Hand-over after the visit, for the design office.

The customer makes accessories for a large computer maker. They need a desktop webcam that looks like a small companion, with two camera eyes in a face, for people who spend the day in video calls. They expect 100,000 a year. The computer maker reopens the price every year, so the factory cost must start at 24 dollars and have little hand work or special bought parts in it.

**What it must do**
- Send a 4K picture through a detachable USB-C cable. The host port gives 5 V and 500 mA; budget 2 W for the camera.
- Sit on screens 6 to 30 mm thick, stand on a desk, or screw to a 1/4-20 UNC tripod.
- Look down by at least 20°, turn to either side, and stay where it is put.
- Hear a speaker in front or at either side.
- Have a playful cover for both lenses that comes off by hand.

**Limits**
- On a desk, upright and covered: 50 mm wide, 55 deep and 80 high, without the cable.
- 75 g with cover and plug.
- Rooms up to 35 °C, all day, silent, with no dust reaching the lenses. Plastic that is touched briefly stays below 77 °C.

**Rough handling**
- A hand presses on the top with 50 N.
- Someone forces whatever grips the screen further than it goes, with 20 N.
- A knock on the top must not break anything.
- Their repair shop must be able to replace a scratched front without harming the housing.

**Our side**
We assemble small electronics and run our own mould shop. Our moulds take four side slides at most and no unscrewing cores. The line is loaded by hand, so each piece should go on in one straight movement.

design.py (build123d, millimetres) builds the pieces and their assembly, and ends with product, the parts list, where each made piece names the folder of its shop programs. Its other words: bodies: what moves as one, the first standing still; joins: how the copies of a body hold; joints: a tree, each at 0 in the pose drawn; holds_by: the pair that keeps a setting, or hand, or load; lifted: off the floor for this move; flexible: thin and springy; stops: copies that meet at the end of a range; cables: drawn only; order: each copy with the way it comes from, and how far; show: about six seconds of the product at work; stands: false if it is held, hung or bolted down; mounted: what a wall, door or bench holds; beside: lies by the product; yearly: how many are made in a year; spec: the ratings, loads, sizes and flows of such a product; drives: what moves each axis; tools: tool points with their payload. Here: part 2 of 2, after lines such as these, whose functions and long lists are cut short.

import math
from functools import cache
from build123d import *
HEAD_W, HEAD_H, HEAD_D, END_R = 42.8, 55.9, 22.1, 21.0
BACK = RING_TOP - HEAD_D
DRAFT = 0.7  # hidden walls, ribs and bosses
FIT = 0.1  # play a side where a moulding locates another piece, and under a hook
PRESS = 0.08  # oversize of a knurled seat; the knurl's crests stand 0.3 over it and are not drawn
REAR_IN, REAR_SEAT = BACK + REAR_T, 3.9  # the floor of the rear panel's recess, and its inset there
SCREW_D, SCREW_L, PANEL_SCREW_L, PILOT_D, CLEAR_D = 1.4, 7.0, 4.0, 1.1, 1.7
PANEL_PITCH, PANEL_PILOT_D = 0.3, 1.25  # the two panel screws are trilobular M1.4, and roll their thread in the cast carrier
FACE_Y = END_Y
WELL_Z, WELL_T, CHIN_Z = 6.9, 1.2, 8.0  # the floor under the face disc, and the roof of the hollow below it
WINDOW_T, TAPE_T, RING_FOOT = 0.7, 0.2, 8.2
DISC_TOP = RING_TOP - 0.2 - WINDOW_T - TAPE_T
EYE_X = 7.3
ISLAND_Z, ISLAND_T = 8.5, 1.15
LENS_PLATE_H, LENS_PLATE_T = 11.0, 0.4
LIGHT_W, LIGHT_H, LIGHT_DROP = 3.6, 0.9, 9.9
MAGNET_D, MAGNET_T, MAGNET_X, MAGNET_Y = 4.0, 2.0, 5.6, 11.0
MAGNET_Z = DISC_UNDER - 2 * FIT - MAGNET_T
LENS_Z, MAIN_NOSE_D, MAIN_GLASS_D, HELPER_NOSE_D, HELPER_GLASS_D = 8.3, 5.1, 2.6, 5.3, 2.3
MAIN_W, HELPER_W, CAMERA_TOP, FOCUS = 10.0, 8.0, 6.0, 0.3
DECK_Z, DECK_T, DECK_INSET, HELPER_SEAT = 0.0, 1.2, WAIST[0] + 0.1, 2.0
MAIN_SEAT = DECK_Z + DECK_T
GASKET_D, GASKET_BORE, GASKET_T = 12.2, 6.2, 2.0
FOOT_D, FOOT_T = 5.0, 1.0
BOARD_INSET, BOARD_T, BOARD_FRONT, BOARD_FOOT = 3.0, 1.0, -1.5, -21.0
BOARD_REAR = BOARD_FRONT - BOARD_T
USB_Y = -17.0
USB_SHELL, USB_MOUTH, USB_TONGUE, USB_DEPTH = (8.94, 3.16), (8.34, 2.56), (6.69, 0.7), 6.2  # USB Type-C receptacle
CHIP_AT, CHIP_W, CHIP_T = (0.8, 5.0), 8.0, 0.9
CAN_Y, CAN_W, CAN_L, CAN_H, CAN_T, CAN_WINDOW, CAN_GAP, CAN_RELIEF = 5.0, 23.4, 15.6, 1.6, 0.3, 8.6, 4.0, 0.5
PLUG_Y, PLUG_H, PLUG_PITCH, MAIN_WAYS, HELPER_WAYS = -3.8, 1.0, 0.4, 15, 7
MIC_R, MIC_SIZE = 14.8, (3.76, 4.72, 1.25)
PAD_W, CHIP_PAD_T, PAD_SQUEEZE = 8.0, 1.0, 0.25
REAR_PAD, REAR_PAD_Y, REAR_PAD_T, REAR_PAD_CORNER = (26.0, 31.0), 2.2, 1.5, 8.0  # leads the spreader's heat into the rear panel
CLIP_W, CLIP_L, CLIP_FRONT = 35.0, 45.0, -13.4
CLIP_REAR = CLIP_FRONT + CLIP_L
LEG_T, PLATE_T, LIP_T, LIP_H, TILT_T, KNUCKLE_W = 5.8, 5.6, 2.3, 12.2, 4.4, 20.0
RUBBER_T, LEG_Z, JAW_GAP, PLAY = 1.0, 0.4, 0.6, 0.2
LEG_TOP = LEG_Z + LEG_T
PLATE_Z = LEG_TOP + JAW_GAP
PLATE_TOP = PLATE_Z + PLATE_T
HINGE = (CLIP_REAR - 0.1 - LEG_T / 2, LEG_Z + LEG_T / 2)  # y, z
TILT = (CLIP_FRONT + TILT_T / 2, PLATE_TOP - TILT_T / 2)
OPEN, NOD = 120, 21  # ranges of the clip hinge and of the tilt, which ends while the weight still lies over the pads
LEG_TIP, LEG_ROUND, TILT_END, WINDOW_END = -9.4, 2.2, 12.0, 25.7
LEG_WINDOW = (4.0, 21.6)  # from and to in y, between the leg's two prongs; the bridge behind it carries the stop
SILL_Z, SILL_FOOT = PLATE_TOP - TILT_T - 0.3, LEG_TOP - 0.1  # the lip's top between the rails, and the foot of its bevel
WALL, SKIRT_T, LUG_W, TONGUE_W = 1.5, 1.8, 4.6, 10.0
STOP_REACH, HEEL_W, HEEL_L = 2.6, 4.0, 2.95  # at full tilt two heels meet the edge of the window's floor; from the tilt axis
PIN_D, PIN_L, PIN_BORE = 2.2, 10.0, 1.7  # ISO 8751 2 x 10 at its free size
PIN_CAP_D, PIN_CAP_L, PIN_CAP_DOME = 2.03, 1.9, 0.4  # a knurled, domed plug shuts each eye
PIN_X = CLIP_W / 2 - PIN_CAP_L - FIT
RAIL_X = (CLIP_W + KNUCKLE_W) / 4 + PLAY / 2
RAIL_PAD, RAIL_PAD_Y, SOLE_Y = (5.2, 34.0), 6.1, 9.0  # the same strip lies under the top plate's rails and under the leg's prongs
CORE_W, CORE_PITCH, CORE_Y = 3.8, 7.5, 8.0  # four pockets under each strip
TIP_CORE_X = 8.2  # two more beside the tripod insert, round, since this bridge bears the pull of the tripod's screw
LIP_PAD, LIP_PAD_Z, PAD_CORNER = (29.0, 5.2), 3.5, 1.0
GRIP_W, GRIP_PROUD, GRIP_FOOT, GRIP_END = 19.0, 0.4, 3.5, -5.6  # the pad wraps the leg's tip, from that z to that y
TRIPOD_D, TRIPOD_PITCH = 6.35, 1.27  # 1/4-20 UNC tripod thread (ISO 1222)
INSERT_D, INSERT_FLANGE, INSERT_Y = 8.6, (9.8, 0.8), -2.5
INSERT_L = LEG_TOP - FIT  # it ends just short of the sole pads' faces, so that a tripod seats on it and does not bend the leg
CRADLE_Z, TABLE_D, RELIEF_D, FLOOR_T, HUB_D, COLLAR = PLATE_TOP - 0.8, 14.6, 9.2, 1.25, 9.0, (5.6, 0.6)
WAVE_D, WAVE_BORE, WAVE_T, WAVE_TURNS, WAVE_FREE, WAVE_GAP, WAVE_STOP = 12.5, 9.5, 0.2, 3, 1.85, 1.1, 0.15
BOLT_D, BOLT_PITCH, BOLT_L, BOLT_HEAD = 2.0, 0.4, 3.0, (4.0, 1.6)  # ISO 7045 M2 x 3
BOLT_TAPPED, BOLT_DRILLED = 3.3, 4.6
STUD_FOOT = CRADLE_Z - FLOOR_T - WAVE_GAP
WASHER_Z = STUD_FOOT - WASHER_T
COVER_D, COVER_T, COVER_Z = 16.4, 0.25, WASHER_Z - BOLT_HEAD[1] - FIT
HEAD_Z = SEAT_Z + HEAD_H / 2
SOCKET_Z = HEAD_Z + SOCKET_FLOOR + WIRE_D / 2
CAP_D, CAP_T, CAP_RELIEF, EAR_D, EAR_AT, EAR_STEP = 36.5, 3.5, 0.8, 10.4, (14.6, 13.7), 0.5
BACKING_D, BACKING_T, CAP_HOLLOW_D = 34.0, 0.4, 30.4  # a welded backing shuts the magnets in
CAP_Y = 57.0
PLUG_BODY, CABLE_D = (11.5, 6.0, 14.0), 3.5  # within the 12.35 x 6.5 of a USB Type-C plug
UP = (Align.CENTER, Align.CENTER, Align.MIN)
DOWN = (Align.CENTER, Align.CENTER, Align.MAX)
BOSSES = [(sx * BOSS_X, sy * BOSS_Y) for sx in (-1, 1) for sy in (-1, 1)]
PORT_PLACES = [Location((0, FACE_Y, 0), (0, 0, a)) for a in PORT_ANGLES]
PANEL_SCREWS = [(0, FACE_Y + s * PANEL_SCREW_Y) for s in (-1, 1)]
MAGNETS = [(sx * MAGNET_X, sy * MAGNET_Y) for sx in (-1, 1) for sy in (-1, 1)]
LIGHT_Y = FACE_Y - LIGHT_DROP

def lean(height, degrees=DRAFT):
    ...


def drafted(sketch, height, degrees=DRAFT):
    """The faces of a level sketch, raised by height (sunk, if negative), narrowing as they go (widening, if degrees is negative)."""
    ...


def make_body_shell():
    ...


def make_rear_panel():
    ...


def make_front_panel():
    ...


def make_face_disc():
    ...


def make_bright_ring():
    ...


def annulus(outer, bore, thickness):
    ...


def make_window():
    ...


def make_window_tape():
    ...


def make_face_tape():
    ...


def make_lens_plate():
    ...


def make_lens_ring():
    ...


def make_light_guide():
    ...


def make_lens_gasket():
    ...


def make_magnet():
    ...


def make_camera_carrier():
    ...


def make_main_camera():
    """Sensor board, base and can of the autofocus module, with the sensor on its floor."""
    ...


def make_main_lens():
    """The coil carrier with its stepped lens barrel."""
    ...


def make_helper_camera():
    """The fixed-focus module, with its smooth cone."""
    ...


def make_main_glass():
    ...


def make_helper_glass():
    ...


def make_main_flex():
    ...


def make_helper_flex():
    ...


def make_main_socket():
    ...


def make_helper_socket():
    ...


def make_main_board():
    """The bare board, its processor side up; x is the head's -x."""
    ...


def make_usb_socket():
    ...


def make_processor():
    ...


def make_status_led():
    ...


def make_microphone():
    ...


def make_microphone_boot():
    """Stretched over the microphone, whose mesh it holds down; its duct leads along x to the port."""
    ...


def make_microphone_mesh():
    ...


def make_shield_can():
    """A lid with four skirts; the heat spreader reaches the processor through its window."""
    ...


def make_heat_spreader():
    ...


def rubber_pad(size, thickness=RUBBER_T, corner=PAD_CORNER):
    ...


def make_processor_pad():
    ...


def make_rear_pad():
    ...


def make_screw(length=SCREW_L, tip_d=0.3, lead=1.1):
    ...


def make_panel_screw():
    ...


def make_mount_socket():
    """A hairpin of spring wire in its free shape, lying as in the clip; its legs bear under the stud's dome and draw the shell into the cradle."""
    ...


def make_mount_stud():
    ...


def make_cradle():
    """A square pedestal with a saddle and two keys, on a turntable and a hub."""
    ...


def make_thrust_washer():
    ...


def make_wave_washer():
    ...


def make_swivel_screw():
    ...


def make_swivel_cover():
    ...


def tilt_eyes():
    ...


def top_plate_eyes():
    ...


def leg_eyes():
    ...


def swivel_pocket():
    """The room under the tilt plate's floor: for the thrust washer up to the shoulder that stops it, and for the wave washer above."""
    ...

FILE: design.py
@cache
def make_tilt_plate():
    y, z = TILT
    with BuildPart() as plate:
        with BuildSketch(Plane.YZ):
            with Locations(TILT):
                Circle(TILT_T / 2)
            Polygon((y, z - TILT_T / 2), (TILT_END, z - TILT_T / 2), (TILT_END, PLATE_TOP), (y, PLATE_TOP), align=None)
        extrude(amount=KNUCKLE_W / 2, both=True)
        fillet(plate.edges().filter_by(Axis.Z).group_by(Axis.Y)[-1], 4)
        fillet(plate.faces().sort_by(Axis.X)[0].outer_wire().edges().group_by(Axis.Z)[-1], 0.3)
        with Locations((0, 0, COVER_Z)):
            Cylinder(COVER_D / 2 + 0.3, z - COVER_Z, align=UP)
        add(swivel_pocket(), mode=Mode.SUBTRACT)
        with Locations((0, 0, PLATE_TOP)):
            CounterBoreHole(HUB_D / 2 + FIT, TABLE_D / 2 + PLAY, PLATE_TOP - CRADLE_Z)
        for start in (KNUCKLE_W / 2 - HEEL_W, -KNUCKLE_W / 2):
            with BuildSketch(Plane.YZ.offset(start)), Locations(TILT):
                tip, root = (Vector(STOP_REACH, -drop).rotate(Axis.Z, -NOD) for drop in (HEEL_L, 0.8))
                Polygon((-1.6, -1.4), (0.15, tip.Y), (tip.X, tip.Y), (root.X, root.Y), align=None)
            extrude(amount=HEEL_W)
        add(tilt_eyes(), mode=Mode.SUBTRACT)
    return plate.part


def knuckle_hollow():
    """Side view of the hollow between the top plate's lugs; at full opening the leg's tongue presses straight up on its skirt."""
    (y, z), inner, roof = HINGE, LEG_T / 2 - SKIRT_T, PLATE_TOP - WALL
    return [(y - 4, z - 4), (y + 4, z - 4), (y + 4, z), (y + inner, z), (y + inner - lean(8), roof), (y - inner + 0.1, roof), (y - inner, PLATE_Z), (y - 4, PLATE_Z)]


def strip_pockets(z, depth):
    """Two rows of pockets that core out the rails or the prongs from below, under their pads."""
    with BuildSketch(Plane.XY.offset(z)) as pockets:
        with Locations((0, CORE_Y)), GridLocations(2 * RAIL_X, CORE_PITCH, 2, 4):
            RectangleRounded(CORE_W, CORE_PITCH - 1.4, 0.8)
    return drafted(pockets.sketch, depth, 1)


@cache
def make_top_plate():
    (y, z), lip_foot, window = HINGE, PLATE_TOP - LIP_H, KNUCKLE_W / 2 + PLAY
    rest, outside, inside = PLATE_TOP - TILT_T, lean(TILT[1] - lip_foot), lean(PLATE_Z - lip_foot)
    with BuildPart() as plate:
        with BuildSketch(Plane.YZ) as side:
            Polygon((CLIP_FRONT, PLATE_TOP), (CLIP_FRONT, TILT[1]), (CLIP_FRONT + outside, lip_foot), (CLIP_FRONT + LIP_T - inside, lip_foot), (CLIP_FRONT + LIP_T, PLATE_Z),
                    (CLIP_REAR, PLATE_Z), (CLIP_REAR, PLATE_TOP), align=None)
            fillet(side.vertices().group_by(Axis.Y)[-1].sort_by(Axis.X)[0], 2.0)
            fillet(side.vertices().group_by(Axis.X)[-1], 1.0)
        extrude(amount=CLIP_W, both=True)
        with BuildSketch(Plane.XZ) as front:
            half = [(CLIP_W / 2 - outside, lip_foot), (CLIP_W / 2, TILT[1]), (CLIP_W / 2 - lean(2.2), PLATE_TOP)]
            Polygon(*half, *[(-u, v) for u, v in half[::-1]], align=None)
            fillet(front.vertices().group_by(Axis.Y)[0], 2.0)
            fillet(front.vertices().group_by(Axis.Y)[-1], 0.5)
        extrude(amount=CLIP_L, both=True, mode=Mode.INTERSECT)
        with BuildPart(mode=Mode.SUBTRACT):  # the window for the tilt plate, less the lip's bevelled top and the floor that it rests on
            with BuildSketch(Plane.XY.offset(SILL_FOOT), mode=Mode.PRIVATE) as opening:
                Polygon((-window, CLIP_FRONT - 1), (window, CLIP_FRONT - 1), (window, WINDOW_END), (-window, WINDOW_END), align=None)
                fillet(opening.vertices().group_by(Axis.Y)[-1], 4)
            add(drafted(opening.sketch, PLATE_T + 1, -DRAFT))
            with BuildSketch(Plane.YZ):
                Polygon((CLIP_FRONT - 2, SILL_FOOT), (CLIP_FRONT + LIP_T, SILL_FOOT), (CLIP_FRONT + 1.1, SILL_Z), (CLIP_FRONT - 2, SILL_Z), align=None)
            extrude(amount=CLIP_W, both=True, mode=Mode.SUBTRACT)
            with BuildSketch(Plane.XY.offset(PLATE_Z)):
                with Locations((0, TILT[0] + STOP_REACH)):
                    Rectangle(CLIP_W, TILT_END + 0.4 - TILT[0] - STOP_REACH, align=(Align.CENTER, Align.MIN))
                Circle(COVER_D / 2 + 0.6, mode=Mode.SUBTRACT)
                Rectangle(KNUCKLE_W - 2 * HEEL_W - 1, CLIP_L, align=(Align.CENTER, Align.MAX), mode=Mode.SUBTRACT)
            extrude(amount=rest - PLATE_Z, mode=Mode.SUBTRACT)
        with BuildPart():
            with BuildSketch(Plane.YZ):
                with BuildLine():
                    ThreePointArc((y - LEG_T / 2, z), (y, LEG_Z), (y + LEG_T / 2, z))
                    Polyline((y + LEG_T / 2, z), (y + LEG_T / 2 + lean(4.5), PLATE_Z + 1), (y, PLATE_Z + 1), (y - LEG_T / 2 - lean(3.5), PLATE_Z), (y - LEG_T / 2, z))
                make_face()
            extrude(amount=KNUCKLE_W, both=True)
            with BuildSketch(Plane.XY.offset(PLATE_Z + 1)), Locations((0, y)):
                Rectangle(KNUCKLE_W + 0.1, 2 * LEG_T)
            extrude(amount=-PLATE_Z - 1, taper=DRAFT, mode=Mode.INTERSECT)
        with BuildPart(mode=Mode.SUBTRACT):
            with BuildSketch(Plane.YZ):
                Polygon(*knuckle_hollow(), align=None)
            extrude(amount=KNUCKLE_W, both=True)
            with BuildSketch(), Locations((0, y)):
                Rectangle(KNUCKLE_W - 2 * LUG_W, 2 * LEG_T)
            extrude(amount=PLATE_TOP, taper=DRAFT, mode=Mode.INTERSECT)
        with BuildSketch(Plane.XY.offset(PLATE_Z)), Locations((0, RAIL_PAD_Y)), GridLocations(2 * RAIL_X, 0, 2, 1):
            RectangleRounded(RAIL_PAD[0] + 0.2, RAIL_PAD[1] + 0.2, 1.1)
        extrude(amount=RUBBER_T - JAW_GAP, mode=Mode.SUBTRACT)
        add(strip_pockets(PLATE_Z, PLATE_T - WALL), mode=Mode.SUBTRACT)
        with BuildSketch(Plane.XY.offset(PLATE_Z), mode=Mode.PRIVATE) as pockets, Locations((0, y - 1)), GridLocations(2 * RAIL_X, 0, 2, 1):
            RectangleRounded(CORE_W, 5, 0.8)
        add(drafted(pockets.sketch, PLATE_T - WALL, 1), mode=Mode.SUBTRACT)
        add(top_plate_eyes(), mode=Mode.SUBTRACT)
    return plate.part


def leg_side(grown=0.0):
    """The leg's side view, grown all round."""
    y, z = HINGE
    with BuildSketch() as side, Locations(((LEG_TIP + y + LEG_T / 2) / 2, z)):
        RectangleRounded(y + LEG_T / 2 - LEG_TIP + 2 * grown, LEG_T + 2 * grown, LEG_ROUND + grown)
    return side.sketch


def tip_wrap(play=0.0):
    """The band of rubber round the leg's tip; with play, its recess."""
    with BuildPart() as wrap:
        with BuildSketch(Plane.YZ):
            add(leg_side(GRIP_PROUD))
            add(leg_side(GRIP_PROUD - RUBBER_T), mode=Mode.SUBTRACT)
            with Locations((GRIP_END + play, GRIP_FOOT - play)):
                Rectangle(2 * LEG_T, LEG_T, align=(Align.MAX, Align.MIN), mode=Mode.INTERSECT)
        extrude(amount=GRIP_W / 2 + play, both=True)
    return wrap.part


@cache
def make_leg():
    (y, z), notch = HINGE, LEG_T / 2 + 0.3
    with BuildPart() as leg:
        with BuildSketch(Plane.YZ):
            add(leg_side())
        extrude(amount=CLIP_W / 2, both=True)
        split(bisect_by=Plane.XY.offset(z))
        draft(leg.faces().filter_by(Axis.X), Plane.XY.offset(z), 2)
        fillet([e for e in leg.edges() if abs(e.center().X) > CLIP_W / 2 - 1 and e.center().Z > z + 0.1], 0.5)
        with BuildSketch(Plane.XY.offset(z), mode=Mode.PRIVATE) as window, Locations((0, sum(LEG_WINDOW) / 2)):
            RectangleRounded(KNUCKLE_W + 2 * PLAY, LEG_WINDOW[1] - LEG_WINDOW[0], 2.5)
        add(drafted(window.sketch, LEG_T, -2), mode=Mode.SUBTRACT)
        mirror(about=Plane.XY.offset(z))
        with Locations((0, y - notch, z)):
            Box(KNUCKLE_W + 2 * PLAY, 2 * LEG_T, LEG_T, align=(Align.CENTER, Align.MIN, Align.CENTER), mode=Mode.SUBTRACT)
        with BuildSketch(Plane.YZ), Locations(HINGE):  # the tongue that ends the opening
            near, far = (Vector(r, 0).rotate(Axis.Z, -OPEN) for r in (LEG_T / 2 - SKIRT_T, notch))
            Polygon((-notch, 1.5), (-notch, far.Y), (far.X, far.Y), (near.X, near.Y), (near.X, 0.5), (-1.6, 1.5), align=None)
        extrude(amount=TONGUE_W / 2, both=True)
        with BuildSketch(Plane.XY.offset(LEG_Z)), Locations((0, SOLE_Y)), GridLocations(2 * RAIL_X, 0, 2, 1):
            RectangleRounded(RAIL_PAD[0] + 0.2, RAIL_PAD[1] + 0.2, 1.1)
        extrude(amount=RUBBER_T - LEG_Z, mode=Mode.SUBTRACT)
        add(strip_pockets(LEG_Z, LEG_T - WALL), mode=Mode.SUBTRACT)
        with BuildSketch(Plane.XY.offset(LEG_Z), mode=Mode.PRIVATE) as pockets, Locations((0, INSERT_Y)), GridLocations(2 * TIP_CORE_X, 0, 2, 1):
            Circle(CORE_W / 2)
        add(drafted(pockets.sketch, LEG_T - WALL, 1), mode=Mode.SUBTRACT)
        add(tip_wrap(FIT), mode=Mode.SUBTRACT)
        with Locations((0, INSERT_Y, LEG_TOP)):
            CounterBoreHole((INSERT_D - PRESS) / 2, INSERT_FLANGE[0] / 2 + 0.1, INSERT_FLANGE[1])
        add(leg_eyes(), mode=Mode.SUBTRACT)
    return leg.part


def make_hinge_pin():
    """From its outer end at z = 0 down. Its coils spring against the eyes, and so keep the hinge's friction as they wear."""
    with BuildPart() as pin:
        Cylinder(PIN_D / 2, PIN_L, align=DOWN)
        chamfer(pin.edges().filter_by(GeomType.CIRCLE), 0.18)
        Hole(PIN_BORE / 2)
    return pin.part


def make_pin_cap():
    """From the clip's side at z = 0: the dome above it, the knurled plug below."""
    r = PIN_CAP_D / 2
    with BuildPart() as cap:
        with BuildSketch(Plane.XZ):
            with BuildLine():
                TangentArc((0, PIN_CAP_DOME), (r, 0), tangent=(1, 0))
                Polyline((r, 0), (r, 0.3 - PIN_CAP_L), (r - 0.15, -PIN_CAP_L), (0, -PIN_CAP_L), (0, PIN_CAP_DOME))
            make_face()
        revolve(axis=Axis.Z)
    return cap.part


def make_tripod_insert():
    """From the face that the tripod bears on, at z = 0, up to its flange."""
    with BuildPart() as insert:
        Cylinder(INSERT_D / 2, INSERT_L, align=UP)
        chamfer(insert.edges().group_by(Axis.Z)[0], 0.3)
        with Locations((0, 0, INSERT_L)):
            Cylinder(INSERT_FLANGE[0] / 2, INSERT_FLANGE[1], align=DOWN)
        Hole(TRIPOD_D / 2)
    return insert.part


def make_rail_pad():
    return rubber_pad(RAIL_PAD)


def make_lip_pad():
    return rubber_pad(LIP_PAD)


def make_grip_pad():
    """It stands proud of the tip from straight ahead to straight up, so it meets a screen of any thickness first."""
    with BuildPart() as pad:
        add(tip_wrap())
        with Locations((0, INSERT_Y, 0)):
            Cylinder(INSERT_FLANGE[0] / 2 + PLAY, PLATE_TOP, align=UP, mode=Mode.SUBTRACT)
    return pad.part


def make_sole_pad():
    return make_rail_pad()


# ======================================================================== cap and cable

@cache
def make_privacy_cap():
    """A panda in sunglasses, face up."""
    with BuildPart() as cap:
        with BuildSketch(mode=Mode.PRIVATE) as head:
            Circle(CAP_D / 2)
            Polygon((-3.5, 17), (1.5, 17), (0.9, 20), (0, 20), align=None)
            with Locations((0, 4.6)):
                RectangleRounded(39.6, 4.6, 1)
        add(drafted(head.sketch, CAP_T, 2))
        with Locations((-EAR_AT[0], EAR_AT[1]), EAR_AT):
            Cone(EAR_D / 2, EAR_D / 2 - lean(CAP_T, 2), CAP_T - EAR_STEP, align=UP)
        Cylinder(BACKING_D / 2 + FIT, BACKING_T, align=UP, mode=Mode.SUBTRACT)
        with BuildSketch():  # only the rim touches the camera, on its bright ring; the magnets pull with 1.3 N
            Circle(CAP_HOLLOW_D / 2)
            with Locations(*MAGNETS):
                Circle(MAGNET_D / 2 + 1.2, mode=Mode.SUBTRACT)
        extrude(amount=CAP_T - WALL, mode=Mode.SUBTRACT)
        with BuildSketch(Plane.XY.offset(CAP_T)):
            with BuildLine():
                Spline((2.2, 5), (4.5, 8.2), (10, 9.2), (15.8, 7.9), (17.4, 4), (16, -2.6), (10.5, -5.7), (4.6, -2.6), periodic=True)
            make_face()
            with Locations((17.6, 4.6)):
                RectangleRounded(3.8, 4, 0.8)
            with Locations((9.9, 1.6)):
                SlotOverall(8.2, 1.4, rotation=-32, mode=Mode.SUBTRACT)
            with BuildLine(mode=Mode.PRIVATE) as frame:  # the groove between frame and lens
                FilletPolyline((4.2, 1.3), (3.3, 7), (16.4, 7), (14.9, -3.7), (9.5, -3.7), radius=3.7)
            SlotArc(frame.wire(), 0.8, mode=Mode.SUBTRACT)
            SlotArc(Edge.make_three_point_arc((0.1, -5.3), (1.1, -6.6), (2.3, -5.8)), 1.0)
            mirror(about=Plane.YZ)
            with Locations((0, 5.2)):
                Rectangle(6, 2)
            with Locations((0, -3)):
                Ellipse(2.5, 2.1)
                Ellipse(1.3, 0.9, mode=Mode.SUBTRACT)
        extrude(amount=CAP_RELIEF)
        with Locations(*MAGNETS):
            Cylinder(MAGNET_D / 2 + FIT, BACKING_T + MAGNET_T + FIT, align=UP, mode=Mode.SUBTRACT)
    return cap.part


def make_cap_backing():
    return annulus(BACKING_D, 0, BACKING_T)


def make_usb_plug():
    """From the socket's mouth, at z = 0."""
    with BuildPart() as plug:
        with BuildSketch():
            SlotOverall(USB_MOUTH[0] - 0.09, USB_MOUTH[1] - 0.16)
            Rectangle(USB_TONGUE[0] + 0.14, USB_TONGUE[1] + 0.1, mode=Mode.SUBTRACT)
        extrude(amount=-USB_DEPTH)
        with BuildSketch():
            SlotOverall(USB_MOUTH[0] - 0.09, USB_MOUTH[1] - 0.16)
        extrude(amount=0.45)
        with BuildSketch(Plane.XY.offset(0.45)):
            SlotOverall(*PLUG_BODY[:2])
        extrude(amount=PLUG_BODY[2])
        fillet(plug.edges().group_by(Axis.Z)[-1], 0.8)
        with Locations((0, 0, 0.45 + PLUG_BODY[2])):
            Cone(2.2, CABLE_D / 2 + 0.2, 4, align=UP)
    return plug.part


# ======================================================================== assembly

HEAD = Location((0, 0, HEAD_Z), (90, 0, 0))
FACE = HEAD * Pos(0, FACE_Y, 0)
FLIP = Rotation(0, 180, 0)
CAP = Location((0, CAP_Y, 0))

if __name__ == "__main__":
    screw, pin, magnet, lens_ring, gasket = make_screw(), make_hinge_pin(), make_magnet(), make_lens_ring(), make_lens_gasket()
    microphone, boot, mesh, rail_pad = make_microphone(), make_microphone_boot(), make_microphone_mesh(), make_rail_pad()
    sole_pad, pin_cap, panel_screw = make_sole_pad(), make_pin_cap(), make_panel_screw()
    main, helper = FACE * Pos(-EYE_X, 0, MAIN_SEAT), FACE * Pos(EYE_X, 0, HELPER_SEAT)
    mics = [HEAD * place * Location((MIC_R, 0, BOARD_REAR), (180, 0, 0)) for place in PORT_PLACES]
    assembly = Compound(children=[
        Location() * make_top_plate(),  # Top plate-1
        *[Location((s * RAIL_X, RAIL_PAD_Y, LEG_TOP)) * rail_pad for s in (-1, 1)],  # Rail pad
        Location((0, CLIP_FRONT + LIP_T - lean(PLATE_Z - LIP_PAD_Z), LIP_PAD_Z), (-90 - DRAFT, 0, 0)) * make_lip_pad(),  # Lip pad-1
        Location() * make_leg(),  # Leg-1
        Location((0, INSERT_Y, LEG_TOP - INSERT_L)) * make_tripod_insert(),  # Tripod insert-1
        *[Location((s * RAIL_X, SOLE_Y, 0)) * sole_pad for s in (-1, 1)],  # Sole pad
        Location() * make_grip_pad(),  # Grip pad-1
        *[Location((s * PIN_X, *axis), (0, s * 90, 0)) * pin for axis in (HINGE, TILT) for s in (-1, 1)],  # Hinge pin
        *[Location((s * CLIP_W / 2, *axis), (0, s * 90, 0)) * pin_cap for axis in (HINGE, TILT) for s in (-1, 1)],  # Pin cap
        Location() * make_tilt_plate(),  # Tilt plate-1
        Location((0, 0, STUD_FOOT - WAVE_STOP)) * make_wave_washer(),  # Wave washer-1
        Location((0, 0, WASHER_Z)) * make_thrust_washer(),  # Thrust washer-1
        Location((0, 0, WASHER_Z)) * FLIP * make_swivel_screw(),  # Swivel screw-1
        Location((0, 0, COVER_Z - COVER_T)) * make_swivel_cover(),  # Swivel cover-1
        Location() * make_cradle(),  # Cradle-1
        Location() * make_mount_stud(),  # Mount stud-1
        Location((0, 0, SOCKET_Z), (DRAFT, 0, 0)) * make_mount_socket(),  # Mount socket-1
        HEAD * make_body_shell(),  # Body shell-1
        HEAD * make_rear_panel(),  # Rear panel-1
        HEAD * Pos(0, REAR_PAD_Y, REAR_IN - PAD_SQUEEZE / 2) * make_rear_pad(),  # Rear thermal pad-1
        HEAD * make_heat_spreader(),  # Heat spreader-1
        HEAD * Pos(*CHIP_AT, BOARD_REAR - CHIP_T - CHIP_PAD_T + PAD_SQUEEZE / 2) * make_processor_pad(),  # Processor thermal pad-1
        HEAD * Pos(0, 0, BOARD_FRONT) * FLIP * make_main_board(),  # Main board-1
        HEAD * Pos(*CHIP_AT, BOARD_REAR) * FLIP * make_processor(),  # Processor-1
        HEAD * Pos(0, CAN_Y, BOARD_REAR) * FLIP * make_shield_can(),  # Shield can-1
        HEAD * Pos(0, USB_Y, BOARD_REAR) * FLIP * make_usb_socket(),  # USB-C socket-1
        *[place * microphone for place in mics],  # Microphone
        *[place * Pos(0, 0, MIC_SIZE[2]) * mesh for place in mics],  # Microphone mesh
        *[place * boot for place in mics],  # Microphone boot
        HEAD * Pos(0, LIGHT_Y, BOARD_FRONT) * make_status_led(),  # Status LED-1
        HEAD * Pos(-EYE_X, PLUG_Y, BOARD_FRONT) * make_main_socket(),  # Main camera socket-1
        HEAD * Pos(EYE_X, PLUG_Y, BOARD_FRONT) * make_helper_socket(),  # Helper camera socket-1
        HEAD * make_camera_carrier(),  # Camera carrier-1
        *[HEAD * Pos(x, y, BOARD_FRONT + FOOT_T) * screw for x, y in BOSSES],  # Screw
        main * make_main_camera(),  # Main camera-1
        main * make_main_flex(),  # Main flex tail-1
        main * make_main_lens(),  # Main lens-1
        FACE * Pos(-EYE_X, 0, LENS_Z - 1) * make_main_glass(),  # Main lens glass-1
        helper * make_helper_camera(),  # Helper camera-1
        helper * make_helper_flex(),  # Helper flex tail-1
        FACE * Pos(EYE_X, 0, LENS_Z - 1) * make_helper_glass(),  # Helper lens glass-1
        *[FACE * Pos(s * EYE_X, 0, ISLAND_Z - ISLAND_T - GASKET_T) * gasket for s in (-1, 1)],  # Lens gasket
        HEAD * make_front_panel(),  # Front panel-1

        *[HEAD * Pos(x, y, WELL_Z) * panel_screw for x, y in PANEL_SCREWS],  # Panel screw
        *[FACE * Pos(x, y, MAGNET_Z) * magnet for x, y in MAGNETS],  # Magnet
        FACE * Pos(0, 0, WELL_Z) * make_face_tape(),  # Face tape-1
        FACE * make_face_disc(),  # Face disc-1
        FACE * Pos(0, -LIGHT_DROP, 0) * make_light_guide(),  # Light guide-1
        FACE * Pos(0, 0, ISLAND_Z) * make_lens_plate(),  # Lens plate-1
        *[FACE * Pos(s * EYE_X, 0, ISLAND_Z + LENS_PLATE_T) * lens_ring for s in (-1, 1)],  # Lens ring
        FACE * make_bright_ring(),  # Bright ring-1
        FACE * Pos(0, 0, DISC_TOP) * make_window_tape(),  # Window tape-1
        FACE * Pos(0, 0, DISC_TOP + TAPE_T) * make_window(),  # Window-1
        HEAD * Pos(0, USB_Y, BACK) * FLIP * make_usb_plug(),  # USB-C plug-1
        CAP * make_privacy_cap(),  # Privacy cap-1
        *[CAP * Pos(x, y, BACKING_T) * magnet for x, y in MAGNETS],  # Magnet
        CAP * make_cap_backing(),  # Cap backing-1
    ])

MATT, GLOSS, CLIP_GREY, RUBBER = "#303235 plastic", "#0c0c0d gloss plastic", "#38383b plastic", "#1c1c1d rubber"
MAIN_CAMERA = "4K camera module, 1/2.8 inch CMOS, 73 degree lens, voice coil focus motor with its driver, 2.8 V 0.5 W"
HELPER_CAMERA = "fixed-focus camera module, 2 MP CMOS, 2.8 V 0.15 W"


def made(folder, material, finish):
    return {"folder": folder, "material": material, "finish": finish}


def bought(name, material, finish, grams):
    return {"bought": name, "material": material, "finish": finish, "grams": grams}


def copies(name, first, last):
    return [f"{name}-{k}" for k in range(first, last + 1)]


def put(*names, way=None, travel=30):
    return {"put": list(names), **({"from": way, "travel": travel} if way else {})}


def world(x, y, z):
    """A point of the head, as the product stands."""
    return [x, -z, HEAD_Z + y]


FRONT, REAR, ABOVE, BELOW, LEFT, RIGHT = [0, -1, 0], [0, 1, 0], [0, 0, 1], [0, 0, -1], [-1, 0, 0], [1, 0, 0]
MICS, BOOTS, MESHES = copies("Microphone", 1, 3), copies("Microphone boot", 1, 3), copies("Microphone mesh", 1, 3)
HEAD_MAGNETS, CAP_MAGNETS, LENS_RINGS, GASKETS = copies("Magnet", 1, 4), copies("Magnet", 5, 8), copies("Lens ring", 1, 2), copies("Lens gasket", 1, 2)
ON_BOARD = ["Processor-1", "Shield can-1", "USB-C socket-1", *MICS, "Status LED-1", "Main camera socket-1", "Helper camera socket-1"]
PLUG_END = BACK - PLUG_BODY[2] - 4.45

product = {
    "name": "Dual-camera desktop webcam",
    "yearly": 100000,
    "pieces": {
        "Top plate": made("top_plate", "PC-ABS", CLIP_GREY),
        "Leg": made("leg", "PC-ABS", CLIP_GREY),
        "Tilt plate": made("tilt_plate", "PC-ABS", CLIP_GREY),
        "Cradle": made("cradle", "acetal (POM)", CLIP_GREY),
        "Rail pad": made("rail_pad", "rubber EPDM", RUBBER),
        "Lip pad": made("lip_pad", "rubber EPDM", RUBBER),
        "Sole pad": made("rail_pad", "rubber EPDM", RUBBER),
        "Grip pad": made("grip_pad", "rubber EPDM", RUBBER),
        "Tripod insert": made("tripod_insert", "brass C360", "brass"),
        "Mount stud": {**made("mount_stud", "cold-heading steel C10C", "nickel"),
                       "threads": [{"male": False, "d": BOLT_D, "pitch": BOLT_PITCH, "from": [0, 0, STUD_FOOT], "to": [0, 0, STUD_FOOT + BOLT_TAPPED]}]},
        "Mount socket": {**made("mount_socket", "spring steel", "steel"), "flexible": True},  # music wire, EN 10270-1 DH
        "Thrust washer": made("thrust_washer", "stainless spring steel 301", "stainless steel"),
        "Pin cap": made("pin_cap", "stainless steel 304", "stainless steel"),
        "Swivel cover": made("swivel_cover", "PET", GLOSS),
        "Body shell": made("body_shell", "PC-ABS", GLOSS),
        "Front panel": made("front_panel", "PC-ABS", MATT),
        "Rear panel": made("rear_panel", "PC-ABS", MATT),
        "Face disc": made("face_disc", "PC", "#3a3b3d plastic"),
        "Lens plate": made("lens_plate", "aluminium 5052-H32", "#1b1c1e paint"),
        "Lens ring": made("lens_ring", "aluminium 5052-H32", "aluminium"),
        "Bright ring": made("bright_ring", "ABS", "chrome"),
        "Window tape": made("window_tape", "PET", "#020202 plastic"),  # double-sided tape on a PET carrier
        "Face tape": made("face_tape", "PET", "#020202 plastic"),  # the same tape
        "Light guide": made("light_guide", "PC", "#2a2b2d plastic"),  # a smoked, diffusing grade
        "Lens gasket": made("lens_gasket", "foam", "black foam"),  # self-adhesive polyurethane foam
        "Camera carrier": made("camera_carrier", "aluminium A380", "aluminium"),
        "Main board": made("main_board", "FR4", "green"),
        "Shield can": made("shield_can", "steel DC01", "tin"),
        "Heat spreader": made("heat_spreader", "aluminium A380", "aluminium"),
        "Processor thermal pad": made("processor_pad", "silicone", "#7fa6c9 rubber"),  # both pads are very soft and ceramic-filled, 3 W/m K
        "Rear thermal pad": made("rear_pad", "silicone", "#7fa6c9 rubber"),
        "Microphone boot": made("microphone_boot", "silicone", "#777777 rubber"),
        "Privacy cap": made("privacy_cap", "PVC", "#ecebe4 plastic"),  # soft, plasticised and opaque
        "Cap backing": made("cap_backing", "PVC", "#ecebe4 plastic"),
        "Window": bought("cover glass 32.1 x 0.7, anti-reflection coated", "glass", "clear", 1.4),
        "Main camera": bought(MAIN_CAMERA, "steel", "#2a2a2c paint", 1.2),
        "Main flex tail": bought(MAIN_CAMERA, "polyimide", "#b5721e plastic", 0.1),
        "Main lens": bought(MAIN_CAMERA, "PC", "#46464a plastic", 0.35),
        "Main lens glass": bought(MAIN_CAMERA, "glass", "#1f5a4e gloss plastic", 0.01),
        "Helper camera": bought(HELPER_CAMERA, "PC", "#46464a plastic", 0.7),
        "Helper flex tail": bought(HELPER_CAMERA, "polyimide", "#b5721e plastic", 0.06),
        "Helper lens glass": bought(HELPER_CAMERA, "glass", "#27466b gloss plastic", 0.01),
        "Processor": bought("USB video processor with memory, QFN-68 8 x 8, 0.9 W", "epoxy", "black plastic", 0.2),
        "USB-C socket": bought("USB Type-C receptacle, vertical, 16 contacts, 8.8 high, 5 V 3 A", "stainless steel", "stainless steel", 0.9),
        "Main camera socket": bought("board-to-board receptacle, 30 contacts, 0.4 pitch (Molex 502426-3010)", "LCP", "black plastic", 0.04),
        "Helper camera socket": bought("board-to-board receptacle, 14 contacts, 0.4 pitch (Molex 502426-1410)", "LCP", "black plastic", 0.02),
        "Microphone": bought("MEMS microphone MP45DT02, top port, 3.3 V", "steel", "nickel", 0.08),
        "Microphone mesh": bought("acoustic mesh dot 2.6, self-adhesive", "fabric", "black fabric", 0.001),  # woven polyester
        "Status LED": bought("LED 0603 white, 3 V 5 mA", "epoxy", "white plastic", 0.002),
        "USB-C plug": bought("USB Type-C cable, moulded plug, 5 V 3 A", "PVC", "#1c1c1d plastic", 2.5),
        "Hinge pin": {**bought("coiled spring pin, light duty, ISO 8751 2x10, stainless", "stainless spring steel 301", "stainless steel", 0.12), "flexible": True},
        "Screw": {"bought": "TAPPING 1.4x7"},
        "Panel screw": {**bought("thread-rolling screw for light metal, trilobular, pan head, M1.4x4, case-hardened", "steel", "zinc steel", 0.08),
                        "threads": [{"male": True, "d": SCREW_D, "pitch": -PANEL_PITCH, "from": [0, 0, 0], "to": [0, 0, -PANEL_SCREW_L]}]},
        "Magnet": {"bought": "MAGNET 4x2"},
        "Wave washer": {**bought("wave spring washer, crest to crest, 12.5 x 9.5 x 0.2, 3 turns of 3.5 waves, 1.85 high, 30 N/mm", "stainless spring steel 301", "stainless steel", 0.25),
                        "flexible": True},
        "Swivel screw": {"bought": "ISO7045 M2x3"},  # with a nylon locking patch
    },
    "bodies": {
        "top plate": ["Top plate-1"],
        "leg": ["Leg-1", "Tripod insert-1", "Sole pad-1", "Sole pad-2", "Grip pad-1", "Hinge pin-1", "Hinge pin-2", "Pin cap-1", "Pin cap-2"],
        "tilt plate": ["Tilt plate-1", "Wave washer-1", "Swivel cover-1"],
        "head": ["Cradle-1", "Mount stud-1", "Thrust washer-1", "Swivel screw-1", "Mount socket-1", "Body shell-1", "Rear panel-1", "Front panel-1", *MESHES, *BOOTS, "Heat spreader-1",
                 "Processor thermal pad-1", "Rear thermal pad-1", "Main board-1", *ON_BOARD,
                 "Camera carrier-1", *copies("Screw", 1, 4), *copies("Panel screw", 1, 2), "Main camera-1", "Main flex tail-1",
                 "Helper camera-1", "Helper flex tail-1", "Helper lens glass-1", *GASKETS, *HEAD_MAGNETS, "Face tape-1", "Face disc-1", "Light guide-1", "Lens plate-1", *LENS_RINGS,
                 "Bright ring-1", "Window tape-1", "Window-1", "USB-C plug-1"],
        "lens": ["Main lens-1", "Main lens glass-1"],
    },
    "joins": [
        # "glue" on pads, cover, meshes, gaskets and tape is their own adhesive backing
        *[[pad, "Top plate-1", "glue"] for pad in ("Rail pad-1", "Rail pad-2", "Lip pad-1")],
        *[[pad, "Leg-1", "glue"] for pad in ("Sole pad-1", "Sole pad-2", "Grip pad-1")],
        ["Tripod insert-1", "Leg-1", "press"],  # set in with heat
        *[[part, "Leg-1", "press"] for part in ("Hinge pin-1", "Hinge pin-2", "Pin cap-1", "Pin cap-2")],
        *[[part, "Top plate-1", "press"] for part in ("Hinge pin-3", "Hinge pin-4", "Pin cap-3", "Pin cap-4")],
        ["Swivel cover-1", "Tilt plate-1", "glue"],
        ["Mount stud-1", "Cradle-1", "press"],
        ["Mount socket-1", "Mount stud-1", "snap"],  # on a cone of 35 degrees, which lets go
        ["Rear panel-1", "Body shell-1", "snap"],
        ["Front panel-1", "Camera carrier-1", "snap"],
        *[[mesh, mic, "glue"] for mesh, mic in zip(MESHES, MICS)],
        *[[part, "Main board-1", "solder"] for part in ON_BOARD],
        *[[boot, mic, "press"] for boot, mic in zip(BOOTS, MICS)],  # stretched over them
        ["Main camera-1", "Camera carrier-1", "glue"],  # both on their whole backs, with a heat-conducting adhesive
        ["Helper camera-1", "Camera carrier-1", "glue"],
        *[[part, "Front panel-1", "glue"] for part in (*HEAD_MAGNETS, "Face tape-1")],
        *[[part, "Face disc-1", "glue"] for part in ("Light guide-1", "Lens plate-1", "Bright ring-1", "Window tape-1", "Face tape-1", *GASKETS)],
        *[[ring, "Lens plate-1", "glue"] for ring in LENS_RINGS],
        ["Window-1", "Window tape-1", "glue"],
        ["USB-C plug-1", "USB-C socket-1", "press"],  # plugged in and held by its own spring latches
        *[[part, "Privacy cap-1", "glue"] for part in CAP_MAGNETS],
        ["Cap backing-1", "Privacy cap-1", "weld"],  # by high frequency, all round and round each magnet
    ],
    "joints": [
        {"name": "clip", "type": "hinge", "on": "top plate", "moves": "leg", "at": [0, *HINGE], "axis": [1, 0, 0], "range": [0, OPEN], "lifted": True, "holds_by": ["Hinge pin-1", "Top plate-1"]},
        {"name": "tilt", "type": "hinge", "on": "top plate", "moves": "tilt plate", "at": [0, *TILT], "axis": [1, 0, 0], "range": [0, NOD], "holds_by": ["Hinge pin-3", "Tilt plate-1"]},
        {"name": "swivel", "type": "hinge", "on": "tilt plate", "moves": "head", "at": [0, 0, CRADLE_Z], "axis": [0, 0, 1], "holds_by": ["Wave washer-1", "Thrust washer-1"]},
        {"name": "focus", "type": "slide", "on": "head", "moves": "lens", "at": world(-EYE_X, FACE_Y, CAMERA_TOP), "axis": FRONT, "range": [0, FOCUS]},
    ],
    "stops": [
        {"joint": "clip", "at": 0, "between": ["Leg-1", "Rail pad-1"]},
        {"joint": "clip", "at": OPEN, "between": ["Leg-1", "Top plate-1"]},
        {"joint": "tilt", "at": 0, "between": ["Tilt plate-1", "Top plate-1"]},
        {"joint": "tilt", "at": NOD, "between": ["Tilt plate-1", "Top plate-1"]},
        {"joint": "focus", "at": 0, "between": ["Main lens-1", "Main camera-1"]},
        {"joint": "focus", "at": FOCUS, "between": ["Main lens-1", "Main camera-1"]},
    ],
    "drives": [{"joint": "focus", "by": ["Main camera-1", "Main lens-1"], "rated": 0.03, "peak": 0.06, "speed": 1.5, "brake": False}],
    "tools": [{"on": "Main lens glass-1", "at": world(-EYE_X, FACE_Y, LENS_Z - 0.3), "payload_kg": 0}],
    # Supply: 5 V, 0.5 A from the host, through the USB-C cable, the socket and a 1.1 A resettable fuse. There is no switch, battery or stop button.
    # Rails: 1.1 V 0.5 A (processor and sensor cores), 1.8 V 0.2 A (memory, camera signals) and 3.3 V 0.25 A (ports, flash, microphones, LED) from three
    #   step-down converters; 2.8 V 0.15 A (sensors, focus coil) from a linear regulator on 3.3 V.
    # Focus coil: the driver in the main camera, set over I2C. Both cameras: their own flex tails and keyed plugs, MIPI CSI-2 to the processor.
    # Microphones (PDM) and status LED: soldered to the board, on the processor's pins. No wire crosses a hinge.
    "cables": [{"d": CABLE_D, "finish": "black rubber", "through": [["head", world(0, USB_Y, PLUG_END), REAR], ["top plate", [0, 95, CABLE_D / 2 + 4], REAR]]}],
    "order": [
        put("Top plate-1"),
        put("Rail pad-1", "Rail pad-2", way=BELOW),
        put("Lip pad-1", way=REAR, travel=3),
        {"group": "leg", "steps": [put("Leg-1"), put("Tripod insert-1", way=ABOVE), put("Grip pad-1", way=ABOVE), put("Sole pad-1", "Sole pad-2", way=BELOW)]},
        put("@leg", way=BELOW),
        put("Hinge pin-1", way=LEFT),
        put("Hinge pin-2", way=RIGHT),
        {"group": "swivel", "steps": [
            put("Cradle-1"), put("Mount stud-1", way=ABOVE), put("Tilt plate-1", way=BELOW), put("Wave washer-1", way=BELOW), put("Thrust washer-1", way=BELOW),
            put("Swivel screw-1", way=BELOW), put("Swivel cover-1", way=BELOW)]},
        put("@swivel", way=ABOVE),
        put("Hinge pin-3", way=LEFT),
        put("Hinge pin-4", way=RIGHT),
        put("Pin cap-1", "Pin cap-3", way=LEFT),
        put("Pin cap-2", "Pin cap-4", way=RIGHT),
        {"group": "board", "steps": [
            put("Main board-1"), put("Processor-1", "USB-C socket-1", *MICS, way=REAR), put("Shield can-1", way=REAR),
            put("Status LED-1", "Main camera socket-1", "Helper camera socket-1", way=FRONT), put(*MESHES, way=REAR), put(*BOOTS, "Processor thermal pad-1", way=REAR),
            put("Camera carrier-1", way=FRONT)]},  # the carrier's deck then guides the board into the shell
        {"group": "face", "steps": [
            put("Face disc-1"), put("Light guide-1", "Face tape-1", *GASKETS, way=REAR), put("Lens plate-1", way=FRONT), put(*LENS_RINGS, way=FRONT),
            put("Bright ring-1", way=FRONT), put("Window tape-1", way=FRONT), put("Window-1", way=FRONT)]},
        {"group": "head", "steps": [
            put("Body shell-1"), put("Rear panel-1", way=REAR), put("Mount socket-1", "Rear thermal pad-1", way=FRONT), put("Heat spreader-1", way=FRONT), put("@board", way=FRONT),
            put(*copies("Screw", 1, 4), way=FRONT),
            put("Main camera-1", "Main flex tail-1", "Main lens-1", "Main lens glass-1", way=FRONT),
            put("Helper camera-1", "Helper flex tail-1", "Helper lens glass-1", way=FRONT),
            put("Front panel-1", way=FRONT), put(*copies("Panel screw", 1, 2), *HEAD_MAGNETS, way=FRONT), put("@face", way=FRONT)]},
        put("@head", way=ABOVE),
        put("USB-C plug-1", way=REAR),
        {"group": "cap", "steps": [put("Privacy cap-1"), put(*CAP_MAGNETS, way=BELOW), put("Cap backing-1", way=BELOW)]},
        put("@cap", way=ABOVE),
    ],
    "stands": False,
    "mounted": ["Rail pad-1", "Rail pad-2", "Lip pad-1"],
    "beside": ["Privacy cap-1", "Cap backing-1", *CAP_MAGNETS],
    "show": [
        {"move": {"clip": 65}, "seconds": 1},
        {"move": {"clip": 0}, "seconds": 0.8},
        {"light": True, "seconds": 0.4},
        {"move": {"swivel": 45, "focus": FOCUS}, "seconds": 0.9},
        {"move": {"swivel": -45, "focus": 0}, "seconds": 1.2},
        {"move": {"swivel": 0, "tilt": NOD}, "seconds": 0.9},
        {"move": {"tilt": 0, "focus": FOCUS / 2}, "seconds": 0.8},
    ],
    "spec": {
        "grams": 66,
        "volts": 5, "watts": 2,
        "mates": [["Tripod insert-1", "1/4-20"]],
        # A hand that presses the head on, 20 N on the leg's tip at its stop, and the push on the crown that takes the head off
        "loads": [{"on": "Body shell-1", "newtons": 50, "way": BELOW, "at": world(0, HEAD_H / 2, 0)}, {"joint": "clip", "newton_metres": 0.7},
                  {"on": "Body shell-1", "newtons": 4.5, "way": FRONT, "at": world(0, HEAD_H / 2, 0)}],
    },
}
